**Product**
A push-around, battery-powered machine that levels wet mortar on a wall. Another machine sprays the mortar on; this one scrapes it flat.

**Who needs it and why**
Plastering crews level by hand from scaffolding. One operator on the floor should do it instead.

**Goals and targets**
- Level walls up to 4 m above a level floor, starting no higher than 0.1 m.
- Level a strip at least 1.1 m wide per pass.
- Finish plumb, and flat to 4 mm under a 2 m straightedge.
- Full upward stroke in 20 s or less.
- Catch at least 5 litres of surplus mortar.
- Correct itself for floors 1.5 degrees out of level, and for parking errors of 30 mm either way and 2 degrees out of square.
- One shift of 200 full strokes, up and down, per charge.

**Loads**
- The wall pushes back with 100 N; the mortar drags down with 200 N.
- 10 kg of mortar rides on the tool.

**Limits**
- Lowered: at most 1.5 m wide, 1.2 m deep and 2.25 m high.
- At most 270 kg.
- 48 V supply; lift motor rated 750 W.

**Site**
- Wet mortar, grit and wiping down with water.
- Crews already set up a laser on the floor that throws a vertical plane parallel to the wall. The machine may use it.

**Safety and service**
- An emergency stop cuts every powered motion and holds the lift.
- The battery comes out from the operator's side with hand tools.

**Business**
- 200 machines a year, middle price range: cost matters, but not above reliability.
- We are a sheet-metal and welding shop with small machine tools. We cannot mill anything longer than about 1 m, and tooling money covers a few simple dies, no moulds.

# The design

**What the wall does to the machine**

The blade feels 100 N back and 200 N down, 224 N together. At 4 m the backward push matters most. The mast pivots 392 mm above the floor, so the push makes 100 N x 3.61 m = 361 N m there. It also bends the mast, so the machine must measure where the blade is and correct it during the stroke.

**Reaching 4 m from under 2.25 m**

The blade needs about 3.9 m of travel. Two telescoping members would each have to be about 2.37 m long, allowing 645 mm of overlap and 192 mm for the carriage's block and stops. The machine would then stand over 2.5 m high. Three members of about 1.85 m do it: the carriage travels 1,658 mm, the outer member 1,120 and the middle one 1,205. With its head sheaves, the lowered mast is 2,010 mm high.

Welded steel members would need milled rail seats, and we can't mill that length. So the members are 6063-T6 extrusions, and the dies form the seats. The base is a deep channel that takes in most of the middle one. The middle and outer ones are closed boxes, because the wall's push at one end of the blade twists them. Size-20 profile rails with sealed ball blocks guide the moving members and the carriage.

**One rope for three members**

A 3 mm steel rope runs from a drum over the base's head, then round the foot and head of each moving member, to the carriage. The carriage rises first, then pushes the outer member up, and that takes the middle one. Steel strikers and aluminium lifting dogs with rubber pads take these pushes, so the ball blocks' end caps are never hit.

A flat strap was the alternative. But only 17 mm is free between the members, so the foot sheaves must lie flat there, a quarter turn from the head sheaves. A strap would have to twist in each of the four falls between them; a round rope doesn't care.

By estimate, moving members, carriage, blade and mortar weigh 79 kg, or 775 N. With the drag, the rope must pull 975 N. The 2.4 N m servo gives 2.4 x 40 x 0.7 = 67 N m at the drum through a 40:1 worm reducer. At a 36 mm rope radius and 98% per sheave, that leaves 1,687 N at the carriage. Rope speed at 3,000 rpm is 283 mm/s. The servo's brake holds the load, helped by friction in the worm.

**Plumb and square without lifting the machine**

Four jacks could level the chassis, but they would have to lift the whole machine at every strip, and couldn't square the blade or feed it to the wall. I move only the mast, on four stacked axes with self-locking 24 V cylinders:

- Feed: a sled on two 30 mm shafts, 90 mm of travel, 2,000 N against the wall's 100 N.
- Squaring: a turntable on a crossed-roller ring, 3 degrees either way. The wall's push at one blade end needs 100 N x 0.65 m = 65 N m; 2,000 N at 162.5 mm gives 325.
- Roll: a cradle on a 25 mm shaft, 2 degrees either way. All the drag at one end needs 130 N m; 4,000 N at 152 mm gives 608.
- Pitch: a long strut holds the mast 1,247 mm above its pivot, 3 degrees either way. The cylinder acts at a 281 mm lever and gives 562 N m against 361.

An inclinometer on the mast gives plumb. Two receivers, 1,200 mm apart under the trough, read the laser plane for feed and squaring.

**A blade that keeps what it takes off**

The blade frame is 5 mm 5052 aluminium, folded and windowed to stay light at 4 m. Wear falls on two stainless edges, screwed on through slots. The lower one sets the coat's surface. The upper one leads on the way up, and its peelings slide over the brow into a 1.2 mm steel trough behind. The trough's inner section is about 5,100 mm² over 1,327 mm: nearly 7 litres. The blade's angle is clamped by hand, from 0 to 30 degrees.

**Wheels that stop short of the blade**

Wheels under the blade would steady the machine best, but the blade is wider than the chassis and must come down to the floor. The fixed wheels therefore stand on outriggers with their axle 297 to 387 mm behind the scraping edge, depending on the feed. Two swivel casters and the 16 kg battery are at the operator's end. Knob screws press pads onto the fixed tyres as parking brakes.

**Keeping mortar out of the electrics**

The strut and cradle pass through the cabinet, so the cabinet can't be tight. I seal a smaller aluminium box inside it, with a gasketed lid toward the operator and cable glands at the back. Rubber aprons close round the strut. The floor pan drains.

Two coiled cables follow the mast; the upper one stretches from 700 to 2,650 mm. The servo's leads rise in loops that give with the feed. The stop button drops the contactor, which cuts servo and cylinders, and closes the servo's brake.

**Making 200 a year**

Frame, sled, cradle and winch bracket are sawn tube and laser-cut S235 plate, welded; bearing seats are milled or reamed afterwards. Cabinet and console are laser-cut, folded DC01. Drum, sheaves and caster bosses are turned C45. Tooling is three extrusion dies for the mast and steel-rule dies for pads and seals. Wheels, rails, bearings, cylinders, reducer, servo, rope and electrical units are bought.

The dies' seats aren't milled, so the rails are shimmed level in pairs. Shims also bring the sled's bushes to the shafts and keep the carriage from binding.

**Building and opening it**

The frame gets its casters, then sled, turntable, cradle and three of the cylinders, then floor pan and wheels, and then the pitch cylinder with its strut. The electrical box is built on a bench, and the cabinet is lowered over it. The mast is built and reeved lying down, then hoisted in on two cross shafts. Blade and battery follow.

For service, five screws free the front panel, which lifts off two studs. Four more screws free the battery tray, which slides forward on runners.

**Check against the brief**

- Reach: met at the foot, not yet shown at the top. As drawn, the limit sensors stop the edge at 4,004 mm and at 62 mm, but tyre squash and the switching point can use up those 4 mm. The sensors' windows must move up; 21 mm of travel is left there. On a floor 1.5 degrees out along the wall, one blade end loses 17 mm at the top.
- Strip width: met, 1,300 mm.
- Flat and plumb: to be tested. The raised mast gives an estimated 6.4 mm under 100 N, so the result depends on the laser correction.
- Stroke time: met by calculation. 3,942 mm at 283 mm/s takes 14 s, plus 1 to 2 s of slow running where members meet and at the end.
- Surplus: met, nearly 7 litres. Brim-full that is about 13 kg, over the 10 kg allowed, so it should be emptied at 5 litres.
- Floor and parking errors: each met by itself, with 2 degrees of roll, 3 of pitch and squaring, and 90 mm of feed. All at their worst together use nearly the whole feed, which is to be tested.
- Shift: to be tested. 975 N x 3.94 m at about 50% overall efficiency is 2.1 Wh; 400 such runs take 850 Wh of the battery's 1,680.
- Loads: the lift and all four axes have force enough, as worked above; the mast and the blade's mountings are to be tested under load. The rope's bending life over five sheaves must be worked out, to set when it is changed.
- Size: met with the mast plumb and square and the blade upright, 1,330 x 992 x 2,010 mm; 1,072 deep when fed right out, and about 1,150 of the 1,200 allowed with blade, pitch and squaring at their limits too.
- Mass: to be weighed. My sum by piece is 239 kg, which leaves 31 under the limit; the catches and feet named below must fit within that.
- Supply: met, 48 V and 750 W.
- Emergency stop: met in the circuit; stopping distance to be tested.
- Splash: to be tested. The cabinet is open low down toward the mast; only the box is sealed, and it opens upward into the console. The console's buttons and gauge, and the servo out on the mast, have no stated sealing: they must be ordered splash-tight. Rails and rope need a trial in grit, and the bare aluminium a coating or prompt rinsing, as wet mortar etches it.
- Battery access: met for the nine screws, all reached from the front. The battery's poles have only 11 mm above them, under the electrical box; if a tool can't get there, their leads need a plug within reach.
- Cost: not costed. Two of the three mast dies are hollow ones, so quotes must show whether the tooling money covers them.

Two weak spots can hurt someone, and no machine may go to site until both are put right and proven. There is no fall catch, so the lift depends on one rope: each of the three slides needs a catch that grips when the rope loses its pull, and a drop test. The carriage's catch mustn't shorten its travel, as the reach has so little to spare. And with the mast raised, fed right out and the trough full, the machine tips toward the wall at an estimated 4.2 degrees, less on a floor that slopes that way. The controller therefore lets the mast rise only within 1 degree of plumb, but that doesn't stop a shove: the outriggers need feet ahead of the fixed wheels, clear of the lowered trough at every blade angle and set down before the mast rises, and the new tipping angle has to be tested. The model doesn't have the catches or the feet yet.

design.py (build123d, millimetres) builds the pieces and their assembly, and ends with product, the parts list, where each made piece names the folder of its shop programs. Its other words: bodies: what moves as one, the first standing still; joins: how the copies of a body hold; joints: a tree, each at 0 in the pose drawn; stops: copies that meet at the end of a range; loops: pins that close a linkage; couples: gears, screws, belts and cables; followers: pushed along until they touch; rolls: how it runs on the floor; cables: drawn only; order: each copy with the way it comes from, and how far; show: about six seconds of the product at work; along: threaded on before the wire is fixed; bends: pressed aside as the other moves; carries: the load of its use; yearly: how many are made in a year; spec: the ratings, loads, sizes and flows of such a product; drives: what moves each axis; tools: tool points with their payload; unit: two parts of one bought reducer or screw. Part 1 of 5:

FILE: design.py
"""Push-around wall mortar levelling robot, 4 m version. X runs along the wall, Y towards it, Z up."""
import math

from build123d import *


RIGHT, LEFT, WALL, USER, UP, DOWN = (1, 0, 0), (-1, 0, 0), (0, 1, 0), (0, -1, 0), (0, 0, 1), (0, 0, -1)
SIDES = (-1, 1)
CUT = Mode.SUBTRACT
PITCH = {3: 0.5, 4: 0.7, 5: 0.8, 6: 1, 8: 1.25, 10: 1.5, 12: 1.75, 16: 2}
PRESS = 0.02  # bearing seats are this much under the ring
WASHER = {5: (5.3, 10, 1), 8: (8.4, 16, 1.6), 10: (10.5, 20, 2)}  # ISO 7089
CLINCH = {4: (5.4, 7.9), 5: (6.4, 8.7)}  # hole, body
SUNK_HEAD = {6: (13.44, 4)}  # ISO 10642: head, key
CLEAR = {3: 3.4, 4: 4.5, 5: 5.5, 6: 6.6, 8: 9, 10: 11, 12: 13, 16: 16.5, 25: 25.5}

# Frame
WIDTH, DEPTH = 540, 490
FRAME_Z, TUBE_W, TUBE_H, TUBE_T, TUBE_R, LIGHT_T = 255, 60, 40, 3, 4, 2
DECK, TUBE_Z = FRAME_Z + TUBE_H, FRAME_Z + TUBE_H / 2
CROSS_L, SIDE_L, SIDE_X = WIDTH - 2 * TUBE_T, DEPTH - 2 * TUBE_W, (WIDTH - TUBE_W) / 2
SQUARE, BEARER_X, BEARER_T, PAN_T = 40, 180, 3, 1
RUNNER, RUNNER_Y = 20, (10, 170)
RIM_H, RIM_T, RIM_GAP, RIM_SCREW_Z = 16, 6, 0.1, 10
FRONT_RIM_L, SIDE_RIM_L = 510, 460
FRONT_SCREWS, SIDE_SCREWS = [119 * i for i in range(-2, 3)], [105 * i for i in range(-2, 3)]
PAN_SCREWS = [(s * BEARER_X, y) for s in SIDES for y in (-150, 0, 150)]
PAN_DRAINS, DRAIN_D = [(x, y) for x in (-120, 0, 120) for y in (-60, 165)], 16
FEED_LEAD_X, RISER_X, LEAD_HOLE = 85, 202, 13
PANEL_THREAD, PANEL_HOLE = 22, 22.3  # M22 x 1 panel devices

# Wheels
WHEEL_D, WHEEL_W, CORE_D, TRACK_X, HUB_L = 200, 50, 160, 235, 60
AXLE_Z, FIXED_AXLE_Y, STEM_Y, TRAIL = WHEEL_D / 2, 590, 32, 27
LEG_T, CROWN_T, FORK_TOP, FORK_Y = 4, 8, 237, (-46, 34)
RIGGER_Y = (385, 682)
BOSS_D, BOSS_L, BOSS_FLANGE_D, BOSS_FLANGE, BOSS_BORE = 41.9, 52, 50, 6, 27
BOSS_HOLE, BOSS_GROOVE_D, BOSS_GROOVE_W = 42, 39.5, 1.85  # DIN 471 42
BOSS_GROOVE = BOSS_FLANGE + TUBE_H + 0.6  # room for the tube's tolerance and paint
STEM_BEARING, STEM_FIT = (15, 32, 9), -0.01  # 6002; the load turns with the stem, so its seat is a g6 slip fit
STEM_SEATS = (1, 42)  # undersides of the two bearings, above the foot of the boss
STEM_SLEEVE_BORE, STEM_SLEEVE_L = 15.2, STEM_SEATS[1] - STEM_SEATS[0] - STEM_BEARING[2]
BOSS_Z = FRAME_Z - BOSS_FLANGE
STEM_COLLAR_D, STEM_COLLAR, STEM_SHOULDER_D, STEM_LOW, STEM_HIGH = 28, 8, 20, 28, 18
STEM_SHOULDER, STEM_NECK = BOSS_Z + STEM_SEATS[0] - FORK_TOP, BOSS_Z + STEM_SEATS[1] + STEM_BEARING[2] - 1 - FORK_TOP
POST, POST_T, POST_H, POST_Y, POST_CAP_T = 50, 4, 140, 585, 10
BRAKE_Y, BRAKE_L, BRAKE_GAP, BRAKE_TRAVEL = 594, 210, 3, 5
THRUST_D, THRUST_H, THRUST_FLOOR, POINT_D, POINT_L = 25, 13, 5, 8, 10  # DIN 6311 pad on a DIN 6332 point

# Feed
GUIDE_D, GUIDE_BORE, GUIDE_X, GUIDE_Z, GUIDE_Y = 30, 18, 230, 366, (58, 578)
INNER_POST_Y, INNER_POST_H, TIE_T = 82, 275, 5
BUSH_W, BUSH_L, BUSH_H, BUSH_BOLTS, BUSH_Y, BUSH_SHIM = 78, 72, 30, 58, (148, 364), 0.5  # SC30UU
SLED_X, SLED_Z, SLED_T, SLED_Y, SLED_WINDOW = GUIDE_X - BUSH_H - BUSH_SHIM, 305, 20, 88, (105, 165, 50)
SLED_CHEEK_T, SLED_CHEEK_Y, SLED_EAR_Y, SLED_POCKET, SLED_DRAIN, SLED_CHEEK_WINDOW = 9, (108, 404), 200, 12, (40, 10), (232, 318, 20)
FEED = (-10, 80)

# Squaring, roll and pitch
RING_PILOT, RING_FIT, RING_RELIEF, TABLE_LAND = 3, 0.05, 3, 1
RING_Y, RING_Z, RING_SCREWS = 300, SLED_Z + SLED_T - RING_PILOT, 10
RING_D, RING_RACE, RING_BORE, RING_H, RING_OUTER_PCD, RING_INNER_PCD, RING_SINK = 165, 123, 80, 22, 148, 97, 5.4  # RU124
TABLE_Z, TABLE_T, PLATE_T, TABLE_X, TABLE_Y, TABLE_ARM = RING_Z + RING_H + TABLE_LAND, 11, 10, 80, 97, 38
UCP204, UCP205 = (20, 33.3, 127, 95, 14, 32), (25, 36.5, 140, 105, 15, 35)  # bore, centre height, length, bolts, foot, radius
PILLOW_W, INSERT_ENDS, INSERT_WALL, INSERT_SCREW, SHAFT_FIT = 38, (-12.7, 18.3), 5, 14.5, 0.04
ROLL_Z, ROLL_BEARING_Y = TABLE_Z + TABLE_T + UCP205[1], 78
CRADLE_X, CRADLE_Y, CRADLE_LOW, CRADLE_HIGH, CRADLE_BACK_HIGH, CRADLE_NOSE = 114, (190, 412), 27, 60, 86, 27
CRADLE_WINDOW_Z, SIDE_WINDOW, END_WINDOW = (-5, 35), (225, 375), (35, 95)
SQUARING, ROLL, TILT = 3, 2, 3

# Electric cylinders and their clevises
PIN_D, PIN_FIT, PIN_HEAD_D, PIN_HEAD, PIN_TAIL = 10, 0.04, 16, 3, 5
PIN_GROOVE_D, PIN_GROOVE_W, PIN_PLAY = 8, 1.1, 0.8  # DIN 6799 8
CLEVIS_W, CLEVIS_H, CLEVIS_T, CLEVIS_L, CLEVIS_EYE = 30, 40, 4, 30, 28
ROD_D, SHORT_PINS, FEED_PINS = 20, 180, 225
FEED_STROKE, SQUARING_STROKE, ROLL_STROKE, PITCH_STROKE = FEED[1] - FEED[0], 20, 12, 32  # each just spans its axis, so the cylinder's own ends are the stops
FEED_FOOT = Vector(0, TUBE_W + CLEVIS_EYE, SLED_Z - CLEVIS_EYE)
SQUARING_FOOT = Vector(SLED_X - SLED_CHEEK_T - CLEVIS_EYE, 202, TABLE_Z + CLEVIS_W / 2 + 2)
ROLL_FOOT = Vector(-CRADLE_X - PLATE_T - CLEVIS_EYE, RING_Y, TABLE_Z + TABLE_T + CLEVIS_EYE)
PITCH_FOOT = Vector(43, CRADLE_Y[0] + PLATE_T + CLEVIS_EYE, ROLL_Z + 68)

# Mast: a deep channel and two closed boxes. Fully raised, their bending lets the edge give 6.4 mm to 100 N from the wall, and 4.6 mm with the drag as well.
MAST_Y, MAST_Z, MAST_L, MAST_W, BASE_T, WEB_T = 534, 70, 1850, 224, 15, 12
MAST_TOP = MAST_Z + MAST_L
RAIL_W, RAIL_H, RAIL_GRIP, RAIL_PITCH, RAIL_X, RAIL_Z, RAIL_L, SIDE_RAIL_L = 20, 17.5, 9, 60, 75, 95, 1800, 1750  # HGR20
BLOCK_W, BLOCK_L, GUIDE_H, BLOCK_BOLTS, BLOCK_THREAD = 44, 92, 30, (32, 50), 6  # HGH20HA
# Each rail lies against its seat's outer edge, the side rails flush with the front; pairs are shimmed level along a straightedge
SEAT_DEPTH, SEAT_X, LAND_X = 1, (RAIL_X - RAIL_W / 2 - 1, RAIL_X + RAIL_W / 2), 54  # the seats come from the dies, as the shop has no mill of this length
BASE_FACE = MAST_Y + BASE_T
BASE_WEB, BASE_FLANGE_X, BASE_FLANGE_STEP, BASE_D = 10, 99, (109, 32), 72
MIDDLE_Y, MIDDLE_Z = BASE_FACE + GUIDE_H, MAST_Z + 2
OUTER_Y, OUTER_Z = MIDDLE_Y + WEB_T + GUIDE_H, MAST_Z + 3
ROPE_ROOM, RUNNING_GAP = 17, 2  # between the members
MIDDLE_BOX = (MAST_Y + BASE_WEB + ROPE_ROOM, OUTER_Y - ROPE_ROOM)
MIDDLE_X, MIDDLE_WALL, MIDDLE_THIN, MIDDLE_PADS, RIB_X, RIB_H = 52, 10, 5, (12, 5, 31), 38, ROPE_ROOM - RUNNING_GAP  # its walls are thick where screws go in
WING_X, WING_WAIST, WING_RELIEF, BUFFER_ACCESS = RAIL_X + BLOCK_W / 2, 9, 3, 17
ARM_W, ARM_D = 242, 120
OUTER_X, OUTER_D = ARM_W / 2 - RAIL_H, MAST_Y + ARM_D - OUTER_Y
OUTER_WALL, OUTER_THIN_X = 4, (28, 63)  # the back is WEB_T thick where screws go in
SIDE_RAIL_Y = MAST_Y + ARM_D - RAIL_W / 2
MIDDLE_RISE, OUTER_RISE, CARRIAGE_DROP = 1205, 1120, SIDE_RAIL_L - BLOCK_L
STRIKER_GAP, STRIKER_T, STRIKER_PAD, STRIKER_FOOT = 1, 12, 5, 5
STRIKE = BLOCK_L / 2 + STRIKER_GAP + STRIKER_T + STRIKER_PAD  # from a block's middle to the face of its striker's pad
LOW_BLOCKS = (RAIL_Z + STRIKE, RAIL_Z + RAIL_L - MIDDLE_RISE - STRIKE)
HIGH_BLOCKS = [RAIL_Z + OUTER_RISE + STRIKE + i * (RAIL_L - OUTER_RISE - STRIKE - BLOCK_L / 2) / 2 for i in range(3)]
CARRIAGE_Z = RAIL_Z + SIDE_RAIL_L - BLOCK_L / 2
BUFFER_W, BUFFER_L, BUFFER_H, HEAD_BUFFER_L, FOOT_BUFFER_H = 40, 20, 15, 58, 40
DOG_W, DOG_H, DOG_L, DOG_X, DOG_SCREWS = 25, ROPE_ROOM - RUNNING_GAP, 100, 12, (-30, 30)
OUTER_DOG_Z = 250
MIDDLE_DOG_Z = OUTER_DOG_Z + DOG_L + STRIKER_PAD + OUTER_RISE
REST_X, REST_W, REST_T, REST_Y, REST_SCREWS = 97.5, 20, 12, (514, 654), (OUTER_Y + 6, OUTER_Y + 24)
REST_PAD_D, REST_PAD_H, REST_PAD_Y = 20, 20, 544
REST_LEG = MAST_Z + REST_PAD_H - OUTER_Z
WINDOW, WINDOW_R, WINDOW_X, WINDOW_Z = 36, 4, 32, 1247
PLUG_T, PLUG_PLAY, PLUG_SENSOR, SENSOR_L = 6, 0.1, 9, 35
FLAG_X, FLAG_Z = OUTER_X - WEB_T / 2, CARRIAGE_Z - CARRIAGE_DROP + 20  # sensed 20 before the carriage meets its foot buffers
TILT_SENSOR, TILT_SENSOR_HOLES, CABLE_EYES, LIFTING_HOLE = (33, 1362), (-27, 27), [(-93, 1290), (93, 1465)], (7, 1897)
PILLOW_X, PIVOT_Y, STRUT_Z = 93, MAST_Y - UCP204[1], 1640

# Strut
STRUT_TOP = Vector(PITCH_FOOT.X, PIVOT_Y, STRUT_Z)
STRUT_WAY = (STRUT_TOP - PITCH_FOOT).normalized()
STRUT_EYE_L, STRUT_EYE_H, STRUT_EYE_SCREW = 56, 34, -20
SOCKET_D, SOCKET_MOUTH, SOCKET_BORE, SOCKET_FLANGE, SOCKET_L = CLEVIS_W, 25, 38, 8, 54
STRUT_L = round((STRUT_TOP - PITCH_FOOT).length - SHORT_PINS - (SOCKET_L - SOCKET_MOUTH) - STRUT_EYE_H / 2, 1)
ROLL_SHAFT_L, FOOT_SHAFT_L, STRUT_SHAFT_L = CRADLE_Y[1] - CRADLE_Y[0] + 4, 2 * (CRADLE_X + PLATE_T) + 4, MAST_W

# Rope, sheaves and winch
ROPE_D, SHEAVE_R, SHEAVE_D, SHEAVE_W, SHEAVE_LIP_D, SHEAVE_CHAMFER = 3, 30, 66, 13, 42, 1  # the sheaves are 20 ropes across, the drum 24
GROOVE_R, GROOVE_ANGLE = 1.6, 45  # 0.53 of the rope
SHEAVE_BEARING = (25, 47, 12)  # 6005: it bears 5.9 kN standing, and gets 5.1 at the drive's peak
SPACER_D, SPACER_FLANGE, SPACER_FIT, SPACER_BORE, SPACER_SINK, SPACER_GAP = 32, 1.5, 0.02, 8.2, (14, 8.5), 0.2
SHEAVE_STACK = SHEAVE_BEARING[2] + 2 * SPACER_FLANGE
FOOT_SHEAVE_Z, KEEPER_D, KEEPER_L = 150, 6, 24  # a pin under each foot sheave keeps a slack rope in its groove
KEEPER_Z = FOOT_SHEAVE_Z - (SHEAVE_D + ROPE_D + KEEPER_D) / 2
HEAD_RISE, HEAD_X, HEAD_Y, HEAD_TOP, HEAD_FOOT = 45, (-23, 15.5), (-12, 20), 42, 42
HEAD_FOOT_X, HEAD_FOOT_Y = -1, (-6, SHEAVE_R - BASE_WEB - RUNNING_GAP - SHEAVE_STACK / 2)
HEAD_WINDOW_H, HEAD_R, HEAD_SCREW_X, HEAD_SCREWS, HEAD_ACCESS = 70, 4.5, -12, (12, 32), 11
DRUM_Y, DRUM_Z, DRUM_X, DRUM_D, DRUM_FLANGE_D, DRUM_L, DRUM_FLANGES, DRUM_BORE = 440, 940, -80, 69, 90, 82, (9, 4), 25
DRUM_TAIL_R, DRUM_TAIL_D, DRUM_SCREW_X, WOUND_TURNS = 36.5, 3.2, 66, 12  # one layer, from 4.7 turns at the floor to 22.3 at the top
ROPE_X = DRUM_X + DRUM_FLANGES[0] + (WOUND_TURNS - 0.5) * ROPE_D
WINCH_T, WINCH_X, WINCH_Z, WINCH_CHEEKS, WINCH_CHEEK_H, WINCH_NOSE = 8, (-110, 18), (853, 1067), (-94, 8), 130, 55
WINCH_SCREWS, WINCH_RELIEF = [(x, z) for x in (-93, -8) for z in (865, 1050)], (6, 28, 54)
WINCH_CHEEK_T, GUARD_ENDS, GUARD_SLOT, GUARD_SLIT, GUARD_TOP_SCREW, GUARD_FRONT_SCREW = (12, WINCH_T), (35, 80), (-35, -25), 7, 30, -40
REDUCER_X, REDUCER_W, REDUCER_HUB, WORM_OFFSET, REDUCER_TOP, REDUCER_PILOT, REDUCER_PCD, REDUCER_THREAD = 16, 87, 2.5, 50, 80, 70, 85, 10  # NMRV050
SERVO, SERVO_PILOT, SERVO_PCD, SERVO_SHAFT, SERVO_L, SERVO_CAP = 80, 70, 90, 19, 105, 18  # 80 mm servo flange
FLANGE_BOLTS, FLANGE_FOOT = 90, 11  # UCFL204
KEY_W, KEY_H, KEY_L, KEY_SEAT, KEYWAY, KEYS = 8, 7, 50, 4, 15.8, (45, 150)  # DIN 6885 A 8 x 7
DRUM_SHAFT_X, DRUM_SHAFT_HEAD_D, DRUM_SHAFT_HEAD, DRUM_SHAFT_STEP, DRUM_SHAFT_L = REDUCER_X + REDUCER_W + REDUCER_HUB, 32, 5, 194, 236
RATIO = 40

# Carriage and blade
CHEEK_X, CHEEK_T, CHEEK_Y, CHEEK_Z = OUTER_X + GUIDE_H, 12, (620, 715), (CARRIAGE_Z - 48, CARRIAGE_Z + 61)
ROPE_EYE_T, ROPE_EYE_L = 6, 40
BRIDGE_Y, BRIDGE_H, BRIDGE_SCREWS, BRIDGE_SHIM = OUTER_Y - SHEAVE_STACK / 2 + 2 * SHEAVE_R + ROPE_EYE_T / 2, 90, (-32, 0, 32), 0.5
BRIDGE_X = CHEEK_X - BRIDGE_SHIM
ANCHOR_Z, CHEEK_EYE_Y, CHEEK_EYE_THREAD = -30, 699, 15  # the cable eye stands on the cheek, to pass between the outriggers
SLACK_SWITCH, SLACK_HOLES, SPLITTER, SPLITTER_HOLES, UNIT_T = (-63, 21), (-10, 10), (25, 6), (-25, 25), 16  # on the bridge
BLADE_L, BLADE_T, BLADE_R, BLADE_Y, BLADE_Z, BLADE_LEDGE, BLADE_BROW = 1300, 5, 6.5, 880, (1726, 1875), 52, 32  # blade and trough are centred on the mast
BLADE_WINDOWS, BLADE_WINDOW_Z = [(-630, -425), (-400, -160), (-108, 108), (160, 400), (425, 630)], (1753, 1840)
BLADE_PIVOT, BLADE_SWING, CLAMP_R, CLAMP_ANGLE, CLAMP_SLOT, LUG_FOOT, LUG_SCREWS = (860, 1762), 30, 60, 22, 8.5, -17, (-10, 13)
EDGE_T, EDGE_TIP, EDGE_SCREWS, EDGE_SCREW_Y = 3, (897, 1700), [150 * i for i in range(-4, 5)], 843
SHAVER_T, SHAVER_TIP, SHAVER_SCREW_Y = 2, (EDGE_TIP[0] - 2, 1890), 862  # it leaves 2 mm for the scraping edge to press home
TROUGH_L, TROUGH_T, TROUGH_Z, TROUGH_SCREWS, TROUGH_TIES = 1330, 1.2, 1788, (815, 845), [(s * 640, 1825) for s in SIDES]
TROUGH = [(774, 1892), (791, 1840), (799, TROUGH_Z), (BLADE_Y, TROUGH_Z), (BLADE_Y, 1850)]  # it holds 7 litres
RECEIVER_X, RECEIVER_Y, RECEIVER, RECEIVER_HOLES = 600, 814, (60, 36, 12), (-20, 20)  # under the trough's ends

# Cabinet
SKIN, SKIN_R, TOP, SHOULDER = 1.5, 1.5, 825, 50
DOOR_Y, DOOR_Z, DOOR_GAP, DOOR_FLANGE = (48, 472), (338, 760), 2, 12
DOOR_MID = sum(DOOR_Z) / 2
HINGE_X, HINGE_Y, HINGE_Z, DOOR_SWING = WIDTH / 2 - 5.5, 55, (-185, 185), 103.6
HINGE_L, HINGE_PIN_D, HINGE_PLAY, HINGE_END_PLAY = 40, 3, 0.2, 1
PILLAR, PILLAR_Y, PILLAR_Z, HEADER_T, HEADER_H = 20, 32, (22, 478), 2, 30
FRONT_GAP, FRONT_FLANGE, FRONT_FLANGE_Z, STUD_Y, STUD_Z, FRONT_LIFT = 0.5, 20, (36, 474), 11, 460, 6
LOCK_Y, LOCK_L, CAM_T, CAM_W, CAM_REACH, CAM_SQUARE = 425, 12, 2, 18, 61, 7
CAM_PLAY, CAM_RAMP = 0.5, (9, 3)  # room for the coats, and the lead-in's length and rise
STOP_W, STOP_T, STOP_L, STOP_Y, STOP_Z = 20, 3, 60, 464, 70
BACK_OPENING, GUIDE_NOTCH = (152, 481), 34
STRUT_SLOT_W, STRUT_SLOT_Y, APRON_LAP, APRON_T, APRON_GAP = 86, (238, 465), 14, 2, 0.5
GLANDS, SERVO_GLAND, SERVO_GLAND_D = [(-60, 250), (168, 300)], (128, 300), 25

# Console
CONSOLE_X, CONSOLE_D, CONSOLE_FOOT, CONSOLE_TOP, SLOPE = 195, 187, 848, 1035, 55
CONSOLE_BROW = (CONSOLE_TOP - CONSOLE_FOOT) / math.tan(math.radians(SLOPE))
CONSOLE_FLANGE, CONSOLE_RETURN, CONSOLE_SCREWS, CONSOLE_HATCH = 26, 15, [(s * 184, y) for s in SIDES for y in (20, 93, 167)], (300, 62, 150)
FACE = Plane((0, 0, CONSOLE_FOOT), RIGHT, (0, -math.sin(math.radians(SLOPE)), math.cos(math.radians(SLOPE))))
SCREEN_V, SCREEN, SCREEN_CUT, SCREEN_SCREWS, LID = 122, (203, 150), (178, 126), (190, 110), (230, 168)
SCREEN_GROOVE, SCREEN_SEAL = (1, 2.5, 1.5), (1.5, 1.5, 2)  # from the bezel's edge, wide, deep
LID_HINGE, LID_KNUCKLE_X, LID_CATCH_X, LID_SWING = (92, 12), 68, 40, 100
BUTTON_X, BUTTON_V, LOW_BUTTONS = 148, (77, 128, 179), [(-40, 22), (40, 22)]
BUTTONS = [(s * BUTTON_X, v) for s in (1, -1) for v in BUTTON_V[::-1]] + LOW_BUTTONS
GAUGE, GAUGE_CUT = (-137, 21), (52, 22)
HANDLE_X, HANDLE_V, HANDLE_SPAN, HANDLE_H, HANDLE_W = 181, 115, 186, 54, 20

# Battery and electrical box
BATTERY, BATTERY_Y, TRAY_T, TRAY_X, TRAY_Z, TRAY_LIPS = (330, 150, 235), 88, 2, 189, DECK + RUNNER, (22, 12)
TRAY_SCREW_Y, STRAP_W, FOAM, FOAM_SQUEEZED = (BATTERY_Y, 30), 30, (300, 25, 5), 3.5
STRAP_H = BATTERY[2] + FOAM_SQUEEZED
BOX_X, BOX_Y, BOX_Z, BOX_T = 238, (48, 168), (DECK + INNER_POST_H + TIE_T, 817), 2
BOX_SCREWS = [(x, INNER_POST_Y + y) for x, y in ((-140, -10), (-140, 10), (140, -10), (140, 10))]
BOX_LID_X, BOX_LID_TOP, BOX_LAP, GASKET_T, GASKET_SQUEEZED, ROOF_SEAL_W, ROOF_SEAL_T = 230, 788, 14, 3, 2, 12, 10
BOX_LID_SCREWS = [(x, z) for z in (BOX_Z[0] + BOX_LAP / 2, BOX_LID_TOP - BOX_LAP / 2) for x in (-210, -70, 70, 210)] + [(s * (BOX_LID_X - BOX_LAP / 2), 680) for s in SIDES]
BOX_GLAND_X, BOX_GLAND_Z = 217, (600, 636, 685, 735, 771)
BOX_SERVO_GLAND = (BOX_GLAND_X, BOX_GLAND_Z[2])
BOX_GLANDS = [(s * BOX_GLAND_X, z) for s in SIDES for z in BOX_GLAND_Z if (s * BOX_GLAND_X, z) != BOX_SERVO_GLAND]
ISOLATOR, ISOLATOR_BODY, ISOLATOR_STUDS = (84, 722), (40, 30), (10, 12)  # in the box's right end, just behind the door
# Places on the box's back wall, which is turned round so that the units face the operator
DIN_Z, DIN_L, DIN_SCREWS = 742, 400, (-180, 0, 180)  # EN 60715 rail, 35 x 7.5
DIN_UNITS = {"Fuse holder": (-125, 22, 78, 62), "Contactor": (-75, 45, 78, 70), "Charge fuse": (-39, 18, 78, 62), "Terminal block": (10, 70, 50, 45),
             "Branch fuses": (55, 18, 78, 62), "Controller": (125, 120, 84, 60)}
DRIVE_AT, DRIVE, CONVERTER_AT, CONVERTER, FOOT_HOLE = (-124, 635), (120, 90, 45), (10, 635), (90, 70, 35), 7
LOOM, PAST_ISOLATOR, COIL_D, COIL_R, COIL_STEPS = 90, 58, 4.5, 13.5, 5
BOARD_PLUGS = {"J1": (48, 34), "J2": (-39, -34), "J3": (-13, -34), "J4": (13, -34), "J5": (39, -34), "J6": (-10, 34)}
BOARD_AT, BOARD, BOARD_T, BOARD_HOLES, STANDOFF_H = (135, 638), (130, 86), 1.6, (120, 76), 10


def at(origin, z=UP, x=None):
    return Plane(origin, x_dir=x, z_dir=z).location


def grid(a, b):
    return [(s * a / 2, t * b / 2) for s in SIDES for t in SIDES]


def circle_of(d, count, start=0):
    return [(d / 2 * math.cos(math.radians(start + 360 * i / count)), d / 2 * math.sin(math.radians(start + 360 * i / count))) for i in range(count)]


def rail_holes(length):
    count = length // RAIL_PITCH
    return [length / 2 + RAIL_PITCH * (i - (count - 1) / 2) for i in range(count)]


def block(x0, x1, y0, y1, z0, z1, mode=Mode.ADD):
    with Locations(((x0 + x1) / 2, (y0 + y1) / 2, (z0 + z1) / 2)):
        Box(abs(x1 - x0), abs(y1 - y0), abs(z1 - z0), mode=mode)


def rods(starts, way, d, length, mode=Mode.ADD):
    with Locations(*[at(start, way) for start in starts]):
        Cylinder(d / 2, length, align=(Align.CENTER, Align.CENTER, Align.MIN), mode=mode)


def holes(starts, way, d, depth):
    rods(starts, way, d, depth, CUT)


def tapped(starts, way, d, depth):
    """Blind tapped holes: the thread, three pitches more of core hole, and the drill's point."""
    core, deep = round(d - PITCH[d], 1), depth + 3 * PITCH[d]
    holes(starts, way, d, depth)
    holes(starts, way, core, deep)
    with Locations(*[at(Vector(start) + Vector(way) * deep, way) for start in starts]):
        Cone(core / 2, 0, 0.3 * core, align=(Align.CENTER, Align.CENTER, Align.MIN), mode=CUT)


def outline(corners):
    """A polygon; a corner's third number is its radius."""
    with BuildSketch() as sketch:
        Polygon(*[c[:2] for c in corners], align=None)
        for c in corners:
            if len(c) == 3 and c[2]:
                fillet(sketch.vertices().sort_by_distance((*c[:2], 0))[0], c[2])
    return sketch.sketch


def corners(x0, x1, y0, y1, r):
    return [(x0, y0, r), (x1, y0, r), (x1, y1, r), (x0, y1, r)]


def rounded(x0, x1, y0, y1, r):
    return outline(corners(x0, x1, y0, y1, r))


def folded(line, t, r):
    """The section of sheet t thick that lies left of the line, with inside radius r at every bend."""
    points = [Vector(*p) for p in line]
    ways = [(b - a).normalized() for a, b in zip(points, points[1:])]
    near, far = [], []
    for p, a, b in zip(points, ways[:1] + ways, ways + ways[-1:]):
        q, turn = p + Vector(-a.Y - b.Y, a.X + b.X) * t / (1 + a.dot(b)), a.cross(b).Z
        radii = (0, 0) if abs(turn) < 1e-9 else (r + t, r) if turn > 0 else (r, r + t)
        near.append((p.X, p.Y, radii[0]))
        far.append((q.X, q.Y, radii[1]))
    return outline(near + far[::-1])


def along_x(sketch, x0, x1, mode=Mode.ADD):
    extrude(Plane.YZ.offset(x0) * sketch, x1 - x0, dir=RIGHT, mode=mode)


def along_y(sketch, y0, y1, mode=Mode.ADD):
    extrude(Plane.XZ.offset(-y0) * sketch, y1 - y0, dir=WALL, mode=mode)


def along_z(sketch, z0, z1, mode=Mode.ADD):
    extrude(Plane.XY.offset(z0) * sketch, z1 - z0, dir=UP, mode=mode)


def turned(profile, mode=Mode.ADD):
    """Revolves (diameter, z) or (diameter, z, corner radius) about Z."""
    revolve(Plane.XZ * outline([(p[0] / 2, *p[1:]) for p in profile]), Axis.Z, mode=mode)


def tube(w, h, t):
    with BuildSketch() as sketch:
        RectangleRounded(w, h, t + 1)
        RectangleRounded(w - 2 * t, h - 2 * t, 1, mode=CUT)
    return sketch.sketch


def slot(length, width, turn=0):
    with BuildSketch() as sketch:
        SlotOverall(length, width, rotation=turn)
    return sketch.sketch


def hexagon(flats):
    with BuildSketch() as sketch:
        RegularPolygon(flats / 2, 6, major_radius=False)
    return sketch.sketch


# ---------------------------------------------------------------- frame and wheels

def make_front_tube():
    with BuildPart() as part:
        along_x(tube(TUBE_W, TUBE_H, TUBE_T), -CROSS_L / 2, CROSS_L / 2)
        holes([(s * TRACK_X, STEM_Y - TUBE_W / 2, TUBE_H / 2) for s in SIDES], DOWN, BOSS_HOLE, TUBE_H)
        holes([(0, -TUBE_W / 2, 0)], WALL, PANEL_THREAD, TUBE_T)
        holes([(FEED_LEAD_X, TUBE_W / 2, 0)], USER, LEAD_HOLE, TUBE_T)  # cable ways
        holes([(s * RISER_X, 0, TUBE_H / 2) for s in SIDES], DOWN, LEAD_HOLE, TUBE_T)
    return part.part


def make_back_tube():
    with BuildPart() as part:
        along_x(tube(TUBE_W, TUBE_H, TUBE_T), -CROSS_L / 2, CROSS_L / 2)
        holes([(0, 0, -TUBE_H / 2)], UP, CLEAR[5], TUBE_T)  # vent and drain
    return part.part


def make_side_tube():
    with BuildPart() as part:
        along_y(tube(TUBE_W, TUBE_H, LIGHT_T), -SIDE_L / 2, SIDE_L / 2)
        holes([(0, 0, -TUBE_H / 2)], UP, CLEAR[5], LIGHT_T)  # vent and drain
    return part.part


def make_bearer():
    """Carries the battery's runner above and the floor pan below"""
    with BuildPart() as part:
        along_y(tube(SQUARE, SQUARE, BEARER_T), -SIDE_L / 2, SIDE_L / 2)
        holes([(0, y, -SQUARE / 2) for x, y in PAN_SCREWS if x > 0], UP, 4, BEARER_T)
    return part.part


def make_runner():
    """The battery's tray slides out on two of these, over the front rim and clear of the feed cylinder"""
    with BuildPart() as part:
        along_y(tube(RUNNER, RUNNER, BEARER_T), *RUNNER_Y)
        holes([(0, y, RUNNER / 2) for y in TRAY_SCREW_Y], DOWN, 4, BEARER_T)
    return part.part


def make_tube_cap():
    with BuildPart() as part:
        along_x(rounded(-TUBE_W / 2, TUBE_W / 2, -TUBE_H / 2, TUBE_H / 2, TUBE_R), -TUBE_T / 2, TUBE_T / 2)
    return part.part


def rim(length, screws):
    """Flat bar on the frame that the cabinet is screwed to"""
    with BuildPart() as part:
        block(-length / 2, length / 2, 0, RIM_T, 0, RIM_H)
        holes([(x, 0, RIM_SCREW_Z) for x in screws], WALL, 5, RIM_T)
    return part.part


def make_front_rim():
    return rim(FRONT_RIM_L, FRONT_SCREWS)


def make_side_rim():
    return rim(SIDE_RIM_L, SIDE_SCREWS)


def make_inner_post():
    """Holds a guide shaft"""
    with BuildPart() as part:
        along_z(tube(SQUARE, SQUARE, POST_T), 0, INNER_POST_H)
        holes([(0, -SQUARE / 2, GUIDE_Z - DECK)], WALL, GUIDE_D, SQUARE)
        holes([(-SQUARE / 2, 0, GUIDE_Z - DECK)], RIGHT, 4, SQUARE)
    return part.part


def make_post_tie():
    """Closes and ties the two inner posts, and carries the electrical box"""
    x = GUIDE_X + SQUARE / 2
    with BuildPart() as part:
        block(-x, x, -SQUARE / 2, SQUARE / 2, 0, TIE_T)
        holes([(u, y - INNER_POST_Y, 0) for u, y in BOX_SCREWS], UP, 5, TIE_T)
    return part.part


def make_outer_post():
    """The guide shaft's hole goes through both walls, so that a drill gets to it from the wall's side"""
    with BuildPart() as part:
        along_z(tube(POST, POST, POST_T), -POST_H / 2, POST_H / 2)
        holes([(0, -POST / 2, GUIDE_Z - FRAME_Z - POST_H / 2)], WALL, GUIDE_D, POST)
    return part.part


def make_post_cap():
    with BuildPart() as part:
        along_z(rounded(-POST / 2, POST / 2, -POST / 2, POST / 2, POST_T + 1), 0, POST_CAP_T)
        holes([(0, BRAKE_Y - POST_Y, 0)], UP, 12, POST_CAP_T)
    return part.part


def make_outrigger_cheek():
    """About the axle."""
    back, front, top = RIGGER_Y[0] - FIXED_AXLE_Y, RIGGER_Y[1] - FIXED_AXLE_Y, FRAME_Z - AXLE_Z
    with BuildPart() as part:
        along_x(outline([(back, top), (back, top - 16, 4), (10, -58, 42), (front, 5, 70), (front, top)]), -LEG_T / 2, LEG_T / 2)
        along_x(outline([(-72, 134, 4), (52, 18, 8), (52, 134, 4)]), -LEG_T, LEG_T, CUT)
        holes([(-LEG_T, 0, 0)], RIGHT, 10.3, 2 * LEG_T)
    return part.part


def make_outrigger_top():
    with BuildPart() as part:
        block(-HUB_L / 2, HUB_L / 2, 0, RIGGER_Y[1] - RIGGER_Y[0], -CROWN_T / 2, CROWN_T / 2)
        holes([(GUIDE_X - TRACK_X, BRAKE_Y - RIGGER_Y[0], CROWN_T / 2)], DOWN, CLEAR[12], CROWN_T)
    return part.part


def make_fork_leg():
    """About the axle."""
    top, back, front = FORK_TOP - AXLE_Z, FORK_Y[0] + TRAIL, FORK_Y[1] + TRAIL
    with BuildPart() as part:
        along_x(outline([(back, top), (back - 4, -25, 22), (26, -25, 24), (front, 60, 80), (front, top)]), -LEG_T / 2, LEG_T / 2)
        holes([(-LEG_T, 0, 0)], RIGHT, 10.3, 2 * LEG_T)
    return part.part


def make_fork_crown():
    with BuildPart() as part:
        block(-HUB_L / 2, HUB_L / 2, *FORK_Y, -CROWN_T, 0)
        holes([(0, 0, 0)], DOWN, CLEAR[16], CROWN_T)
    return part.part


def stem_ends():
    """Both ends of the stem, each from its tip to the collar: M16 below, two 6002 seats and M12 above."""
    top, seat = STEM_NECK + STEM_HIGH, STEM_BEARING[0] + STEM_FIT
    low = [(13, -STEM_LOW), (16, 1.5 - STEM_LOW), (16, 0), (STEM_COLLAR_D, 0)]
    high = [(9.4, top), (12, top - 1.3), (12, STEM_NECK), (seat - 1, STEM_NECK), (seat, STEM_NECK - 0.5), (seat, STEM_SHOULDER),
            (STEM_SHOULDER_D, STEM_SHOULDER), (STEM_SHOULDER_D, STEM_COLLAR), (STEM_COLLAR_D - 1, STEM_COLLAR), (STEM_COLLAR_D, STEM_COLLAR - 0.5)]
    return low, high


STEM_RELIEFS = [(13, -4, 0), (9.4, STEM_NECK, STEM_NECK + 3)]  # diameter, from, to


def make_swivel_stem():
    low, high = stem_ends()
    with BuildPart() as part:
        turned([(0, -STEM_LOW), *low, *high[::-1], (0, high[0][1])])
        for d, a, b in STEM_RELIEFS:
            turned([(d, a), (17, a), (17, b), (d, b)], CUT)
    return part.part


def make_stem_sleeve():
    """Between the two inner rings, so that the nut doesn't pull on the balls"""
    return ring(STEM_SLEEVE_BORE, STEM_SHOULDER_D, STEM_SLEEVE_L)


def make_swivel_boss():
    """Two 6002 bearings in a flanged sleeve that a circlip keeps in the front tube"""
    seat, low, high, groove = STEM_BEARING[1] - PRESS, STEM_SEATS[0] + STEM_BEARING[2], STEM_SEATS[1], BOSS_GROOVE
    with BuildPart() as part:
        turned([(seat + 1, 0), (BOSS_FLANGE_D, 0), (BOSS_FLANGE_D, BOSS_FLANGE), (BOSS_D, BOSS_FLANGE), (BOSS_D, BOSS_L - 1), (BOSS_D - 2, BOSS_L),
                (seat + 1, BOSS_L), (seat, BOSS_L - 0.5), (seat, high), (BOSS_BORE, high), (BOSS_BORE, low), (seat, low), (seat, 0.5)])
        turned([(BOSS_GROOVE_D, groove), (BOSS_FLANGE_D, groove), (BOSS_FLANGE_D, groove + BOSS_GROOVE_W), (BOSS_GROOVE_D, groove + BOSS_GROOVE_W)], CUT)
    return part.part


def make_floor_pan():
    """Closes the frame from below, between casters and outriggers; wash water drains through it"""
    half = [(BEARER_X + 15, -225, 5), (BEARER_X + 15, -170, 3), (SIDE_X - 15, -170, 5), (SIDE_X - 15, 135, 5), (BEARER_X + 15, 135, 3), (BEARER_X + 15, 200, 5)]
    with BuildPart() as part:
        along_z(outline(half + [(-x, y, r) for x, y, r in half[::-1]]), -PAN_T, 0)
        holes([(x, y, 0) for x, y in PAN_SCREWS], DOWN, CLEAR[4], PAN_T)
        holes([(x, y, 0) for x, y in PAN_DRAINS], DOWN, DRAIN_D, PAN_T)
    return part.part


# ---------------------------------------------------------------- sled, turntable, cradle and strut

SLED_FLOOR_X = SLED_X - SLED_CHEEK_T


def make_sled():
    """The floor of the sled. The slewing ring's seat is milled after welding, and relieved under the inner ring"""
    near, far, y = SLED_WINDOW
    with BuildPart() as part:
        block(-SLED_FLOOR_X, SLED_FLOOR_X, -SLED_Y, SLED_Y, 0, SLED_T)
        for s in SIDES:
            along_z(rounded(*sorted((s * near, s * far)), -y, y, 15), 0, SLED_T, CUT)
        holes([(0, 0, SLED_T)], DOWN, RING_D + RING_FIT, RING_PILOT)
        holes([(0, 0, SLED_T)], DOWN, RING_RACE + RING_RELIEF, SLED_POCKET)
        holes([(SLED_DRAIN[0], 0, 0)], UP, SLED_DRAIN[1], SLED_T)
        tapped([(x, y, SLED_T - RING_PILOT) for x, y in circle_of(RING_OUTER_PCD, RING_SCREWS)], DOWN, 5, 10)
    return part.part


def make_sled_cheek():
    """Origin: on the guide shaft's height, abreast of the slewing ring's middle. Its outer face is milled after welding, for two linear bushes"""
    (back, front), ear, low, h = (y - RING_Y for y in SLED_CHEEK_Y), SLED_EAR_Y - RING_Y, SLED_Z - GUIDE_Z, BUSH_W / 2
    with BuildPart() as part:
        along_x(outline([(back, -h, 4), (ear, -h, 8), (ear, low, 4), (front, low, 4), (front, h, 4), (back, h, 4)]), -SLED_CHEEK_T / 2, SLED_CHEEK_T / 2)
        near, far, z = SLED_CHEEK_WINDOW
        along_x(rounded(near - RING_Y, far - RING_Y, -z, z, 12), -SLED_CHEEK_T / 2, SLED_CHEEK_T / 2, CUT)
        holes([(-SLED_CHEEK_T / 2, y + a - RING_Y, b) for y in BUSH_Y for a, b in grid(BUSH_BOLTS, BUSH_BOLTS)], RIGHT, CLEAR[8], SLED_CHEEK_T)
    return part.part


def make_bush_shim():
    """Chosen at assembly, to bring its bush to the shaft as the frame holds it"""
    with BuildPart() as part:
        block(-BUSH_SHIM, 0, -BUSH_L / 2, BUSH_L / 2, -BUSH_W / 2, BUSH_W / 2)
        holes([(0, y, z) for y, z in grid(BUSH_BOLTS, BUSH_BOLTS)], LEFT, CLEAR[8], BUSH_SHIM)
    return part.part


def make_turntable():
    """One arm stands under the roll cylinder, the squaring cylinder pushes the other. Land and spigot for the inner ring are milled after welding"""
    right, arm, left = SQUARING_FOOT.X - CLEVIS_EYE, SQUARING_FOOT.Y + SHORT_PINS - RING_Y, ROLL_FOOT.X - 22
    with BuildPart() as part:
        along_z(outline([(-TABLE_X, -TABLE_Y, 8), (TABLE_X, -TABLE_Y, 8), (TABLE_X, 10, 20), (right, arm - TABLE_ARM / 2), (right, arm + TABLE_ARM / 2),
                         (-TABLE_X, arm + TABLE_ARM / 2, 8), (-TABLE_X, 55, 10), (left, 24, 6), (left, -24, 6), (-TABLE_X, -55, 10)]), 0, TABLE_T)
        rods([(0, 0, 0)], DOWN, RING_RACE - RING_RELIEF, TABLE_LAND)
        rods([(0, 0, -TABLE_LAND)], DOWN, RING_BORE - RING_FIT, RING_PILOT)
        holes([(0, 0, TABLE_T)], DOWN, 60, TABLE_T + TABLE_LAND + RING_PILOT)
        holes([(x, y, TABLE_T) for x, y in circle_of(RING_INNER_PCD, RING_SCREWS)], DOWN, CLEAR[5], TABLE_T + TABLE_LAND)
        holes([(x, y, 0) for x, y in grid(UCP205[3], 2 * ROLL_BEARING_Y)], UP, 10, TABLE_T)
    return part.part


def cradle_side(horn):
    """About the mast's foot shaft. The side with the roll cylinder's horn is left solid"""
    back, front = (y - PIVOT_Y for y in CRADLE_Y)
    with BuildPart() as part:
        along_x(outline([(back, -CRADLE_LOW), (CRADLE_NOSE, -CRADLE_LOW, 22), (CRADLE_NOSE, 20, 22), (front, CRADLE_HIGH), *horn, (back, CRADLE_HIGH)]), -PLATE_T / 2, PLATE_T / 2)
        if not horn:
            along_x(rounded(*[y - PIVOT_Y for y in SIDE_WINDOW], *CRADLE_WINDOW_Z, 15), -PLATE_T / 2, PLATE_T / 2, CUT)
        holes([(-PLATE_T / 2, 0, 0)], RIGHT, UCP204[0], PLATE_T)
        holes([(0, 0, -CRADLE_LOW)], UP, 6, CRADLE_LOW)
    return part.part


def make_right_cradle_side():
    return cradle_side([])


def make_left_cradle_side():
    y, top = RING_Y - PIVOT_Y, ROLL_FOOT.Z + SHORT_PINS + 24 - ROLL_Z
    return cradle_side([(y + 60, CRADLE_HIGH, 50), (y + 24, top, 6), (y - 24, top, 6), (y - 60, CRADLE_HIGH, 50)])


def cradle_end(high, windows):
    """About the roll shaft"""
    with BuildPart() as part:
        along_y(outline([(-CRADLE_X, -CRADLE_LOW), (CRADLE_X, -CRADLE_LOW), (CRADLE_X, CRADLE_HIGH), *high, (-CRADLE_X, CRADLE_HIGH)]), 0, PLATE_T)
        for s in windows:
            along_y(rounded(*sorted(s * x for x in END_WINDOW), *CRADLE_WINDOW_Z, 15), 0, PLATE_T, CUT)
        holes([(0, 0, 0)], WALL, UCP205[0], PLATE_T)
        holes([(0, PLATE_T / 2, -CRADLE_LOW)], UP, 6, CRADLE_LOW)
    return part.part


def make_cradle_front():
    return cradle_end([], SIDES)


def make_cradle_back():
    x = PITCH_FOOT.X
    return cradle_end([(x + 50, CRADLE_HIGH, 8), (x + 24, CRADLE_BACK_HIGH + 4, 8), (x - 24, CRADLE_BACK_HIGH + 4, 8), (x - 50, CRADLE_HIGH, 8)], [-1])


def shaft(d, length):
    d -= SHAFT_FIT
    with BuildPart() as part:
        turned([(0, -length / 2), (d - 2, -length / 2), (d, 1 - length / 2), (d, length / 2 - 1), (d - 2, length / 2), (0, length / 2)])
    return part.part


def make_roll_shaft():
    return shaft(UCP205[0], ROLL_SHAFT_L)


def make_foot_shaft():
    return shaft(UCP204[0], FOOT_SHAFT_L)


def make_strut_shaft():
    return shaft(UCP204[0], STRUT_SHAFT_L)


def clevis_section():
    x, inner, low, high = CLEVIS_W / 2, CLEVIS_W / 2 - CLEVIS_T, -CLEVIS_EYE, CLEVIS_H - CLEVIS_EYE
    return [(-x, low), (x, low), (x, high), (inner, high), (inner, low + CLEVIS_T), (-inner, low + CLEVIS_T), (-inner, high), (-x, high)]


def make_clevis():
    """A slice of channel, about its pin"""
    with BuildPart() as part:
        along_y(outline(clevis_section()), -CLEVIS_L / 2, CLEVIS_L / 2)
        holes([(-CLEVIS_W / 2, 0, 0)], RIGHT, PIN_D, CLEVIS_W)
    return part.part


PIN_GROOVE = CLEVIS_W + PIN_PLAY


def pin_profile():
    d, tip = PIN_D - PIN_FIT, CLEVIS_W + PIN_TAIL
    return [(d - 1.6, tip), (d, tip - 0.8), (d, 0), (PIN_HEAD_D, 0), (PIN_HEAD_D, -PIN_HEAD)]


def make_clevis_pin():
    profile = pin_profile()
    with BuildPart() as part:
        turned([(0, profile[0][1]), *profile, (0, -PIN_HEAD)])
        turned([(PIN_GROOVE_D, PIN_GROOVE), (PIN_D, PIN_GROOVE), (PIN_D, PIN_GROOVE + PIN_GROOVE_W), (PIN_GROOVE_D, PIN_GROOVE + PIN_GROOVE_W)], CUT)
    return part.part


def make_strut_tube():
    with BuildPart() as part:
        along_z(tube(SQUARE, SQUARE, LIGHT_T), 0, STRUT_L)
        holes([(0, SQUARE / 2, SQUARE)], USER, CLEAR[5], LIGHT_T)  # vent
    return part.part


def make_strut_eye():
    with BuildPart() as part:
        block(-STRUT_EYE_L / 2, STRUT_EYE_L / 2, -SQUARE / 2, SQUARE / 2, -STRUT_EYE_H / 2, STRUT_EYE_H / 2)
        holes([(-STRUT_EYE_L / 2, 0, 0)], RIGHT, UCP204[0], STRUT_EYE_L)
        holes([(STRUT_EYE_SCREW, 0, STRUT_EYE_H / 2)], DOWN, 6, STRUT_EYE_H / 2)
    return part.part


def make_strut_socket():
    """Takes the pitch cylinder's rod; about the cross pin"""
    low, top, bore = -SOCKET_MOUTH, SOCKET_L - SOCKET_MOUTH, SOCKET_BORE - SOCKET_MOUTH
    with BuildPart() as part:
        turned([(ROD_D + 1, low), (SOCKET_D - 1, low), (SOCKET_D, low + 0.5), (SOCKET_D, top - SOCKET_FLANGE), (SQUARE + 10, top - SOCKET_FLANGE), (SQUARE + 10, top),
                (0, top), (0, bore), (ROD_D, bore), (ROD_D, low + 0.5)])
        holes([(-SOCKET_D / 2, 0, 0)], RIGHT, PIN_D, SOCKET_D)
    return part.part


# ---------------------------------------------------------------- mast

HEAD_HOLES = [MAST_L - z for z in HEAD_SCREWS]


def mirrored(half):
    return half + [(-x, y) for x, y in half[::-1]]


def rail_seat(y, out):
    return [(SEAT_X[1], y + out * SEAT_DEPTH), (SEAT_X[1], y), (SEAT_X[0], y), (SEAT_X[0], y + out * SEAT_DEPTH)]


def base_section():
    """A web, a land with a seat for each rail, and two deep flanges."""
    (tip, step), land = BASE_FLANGE_STEP, BASE_T + SEAT_DEPTH
    return mirrored([(MAST_W / 2, 0), (MAST_W / 2, step), (tip, step), (tip, BASE_D), (BASE_FLANGE_X, BASE_D), (BASE_FLANGE_X, land), *rail_seat(BASE_T, 1), (LAND_X, land), (LAND_X, BASE_WEB)])


def make_base_mast():
    """Origin: the middle of its lower edge on the operator's side."""
    def through(d, spots):
        holes([(x, 0, z - MAST_Z) for x, z in spots], WALL, d, BASE_T + SEAT_DEPTH)

    with BuildPart() as part:
        along_z(outline(base_section()), 0, MAST_L)
        for s in SIDES:
            along_y(Pos(s * WINDOW_X, WINDOW_Z - MAST_Z) * rounded(-WINDOW / 2, WINDOW / 2, -WINDOW / 2, WINDOW / 2, WINDOW_R), 0, BASE_WEB, CUT)
        through(5, [(s * RAIL_X, RAIL_Z + z) for s in SIDES for z in rail_holes(RAIL_L)])
        through(8, [(s * RAIL_X, z) for s in SIDES for z in (RAIL_Z - BUFFER_L / 2, RAIL_Z + RAIL_L + BUFFER_L / 2)] + WINCH_SCREWS + [LIFTING_HOLE])
        through(10, [(x, z + dz) for z in (ROLL_Z, STRUT_Z) for x, dz in grid(2 * PILLOW_X, UCP204[3])])
        through(6, [(HEAD_SCREW_X - SHEAVE_R, MAST_Z + z) for z in HEAD_HOLES] + CABLE_EYES)
        through(4, [(TILT_SENSOR[0], TILT_SENSOR[1] + z) for z in TILT_SENSOR_HOLES])
    return part.part


def make_window_plug():
    """Shuts its window against fingers, flush with the web's inner face, and holds a limit sensor"""
    a = WINDOW / 2 - PLUG_PLAY
    with BuildPart() as part:
        along_y(rounded(-a, a, -a, a, WINDOW_R), -PLUG_T, 0)
        holes([(PLUG_SENSOR, 0, PLUG_SENSOR)], USER, 8, PLUG_T)
    return part.part


MIDDLE_BACK, MIDDLE_FRONT = (y - MIDDLE_Y for y in MIDDLE_BOX)
STRIKER_SCREW = BLOCK_L / 2 + STRIKER_GAP + STRIKER_T / 2

def middle_section():
    """Outline and hollow: a box whose sides run on as ribs beside the rope, with a wing for the blocks on each side"""
    back, front, x, (foot, a, b) = MIDDLE_BACK, MIDDLE_FRONT, MIDDLE_X - MIDDLE_THIN, MIDDLE_PADS
    near, far = RAIL_X - WING_WAIST, RAIL_X + WING_WAIST
    wing = [(MIDDLE_X, 0), (near, 0), (near, WING_RELIEF), (far, WING_RELIEF), (far, 0), (WING_X, 0)]
    return (mirrored([(RIB_X, back), (RIB_X, back - RIB_H), (MIDDLE_X, back - RIB_H), *wing, *[(u, WEB_T - v) for u, v in wing[::-1]], (MIDDLE_X, front + RIB_H), (RIB_X, front + RIB_H), (RIB_X, front)]),
            [(foot, back + MIDDLE_WALL), (foot, back + MIDDLE_THIN), (x, back + MIDDLE_THIN), (x, front - MIDDLE_THIN), (b, front - MIDDLE_THIN), (b, front - MIDDLE_WALL),
             (a, front - MIDDLE_WALL), (a, front - MIDDLE_THIN), (-x, front - MIDDLE_THIN), (-x, back + MIDDLE_THIN), (-foot, back + MIDDLE_THIN), (-foot, back + MIDDLE_WALL)])


def block_bolts(heights):
    return [(s * RAIL_X + a, z + b) for s in SIDES for z in heights for a, b in grid(*BLOCK_BOLTS)]


def make_middle_mast():
    def through(y, deep, d, spots):
        holes([(x, y, z - MIDDLE_Z) for x, z in spots], WALL, d, deep)

    section, hollow = middle_section()
    strikers = (LOW_BLOCKS[0] - STRIKER_SCREW, LOW_BLOCKS[1] + STRIKER_SCREW)
    head = [(HEAD_SCREW_X + SHEAVE_R, MAST_Z + z) for z in HEAD_HOLES]
    with BuildPart() as part:
        along_z(outline(section), 0, MAST_TOP - MIDDLE_Z)
        along_z(outline(hollow), 0, MAST_TOP - MIDDLE_Z, CUT)
        through(0, WEB_T, BUFFER_ACCESS, [(s * RAIL_X, RAIL_Z - BUFFER_L / 2) for s in SIDES])
        through(0, WEB_T, CLEAR[5], block_bolts([*LOW_BLOCKS, *HIGH_BLOCKS]) + [(s * RAIL_X + t * BLOCK_BOLTS[0] / 2, z) for s in SIDES for t in SIDES for z in strikers])
        through(MIDDLE_BACK, MIDDLE_WALL, 8, [(0, FOOT_SHEAVE_Z)])
        through(MIDDLE_BACK, MIDDLE_WALL, KEEPER_D - PRESS, [(0, KEEPER_Z)])
        through(MIDDLE_BACK, MIDDLE_WALL, HEAD_ACCESS, head)
        through(MIDDLE_FRONT - MIDDLE_WALL, MIDDLE_WALL, 6, head + [(DOG_X, MIDDLE_DOG_Z + z) for z in DOG_SCREWS])
    return part.part


def outer_section():
    """Outline and hollow."""
    inner, (a, b) = OUTER_X - WEB_T, OUTER_THIN_X
    return (mirrored([(LAND_X, 0), (LAND_X, -SEAT_DEPTH), *rail_seat(0, -1)[::-1], (OUTER_X, -SEAT_DEPTH), (OUTER_X, OUTER_D)]),
            mirrored([(a, WEB_T), (a, OUTER_WALL), (b, OUTER_WALL), (b, WEB_T), (inner, WEB_T), (inner, OUTER_D - OUTER_WALL)]))


SIDE_BUFFER_Z = (CHEEK_Z[0] - CARRIAGE_DROP - BUFFER_L / 2, CARRIAGE_Z + STRIKE + HEAD_BUFFER_L / 2)


def make_outer_mast():
    def through(y, deep, d, spots):
        holes([(x, y, z - OUTER_Z) for x, z in spots], WALL, d, deep)

    section, hollow = outer_section()
    head = [(-HEAD_SCREW_X - SHEAVE_R, OUTER_Z + z) for z in HEAD_HOLES]
    with BuildPart() as part:
        along_z(outline(section), 0, MAST_L)
        along_z(outline(hollow), 0, MAST_L, CUT)
        for s in SIDES:
            holes([(s * OUTER_X, SIDE_RAIL_Y - OUTER_Y, RAIL_Z + z - OUTER_Z) for z in rail_holes(SIDE_RAIL_L)], (-s, 0, 0), 5, WEB_T)
            holes([(s * OUTER_X, SIDE_RAIL_Y - OUTER_Y, z - OUTER_Z) for z in SIDE_BUFFER_Z], (-s, 0, 0), 8, WEB_T)
        through(0, WEB_T, 5, [(s * RAIL_X, RAIL_Z + z) for s in SIDES for z in rail_holes(RAIL_L)])
        through(0, WEB_T, 8, [(0, FOOT_SHEAVE_Z)])
        through(0, WEB_T, KEEPER_D - PRESS, [(0, KEEPER_Z)])
        through(0, WEB_T, 6, head + [(DOG_X, OUTER_DOG_Z + z) for z in DOG_SCREWS])
        through(OUTER_D - OUTER_WALL, OUTER_WALL, HEAD_ACCESS, head)
        tapped([(FLAG_X, OUTER_D, FLAG_Z - OUTER_Z)], USER, 6, 12)
        tapped([(s * REST_X, y - OUTER_Y, MAST_L) for s in SIDES for y in REST_SCREWS], DOWN, 5, 15)
    return part.part
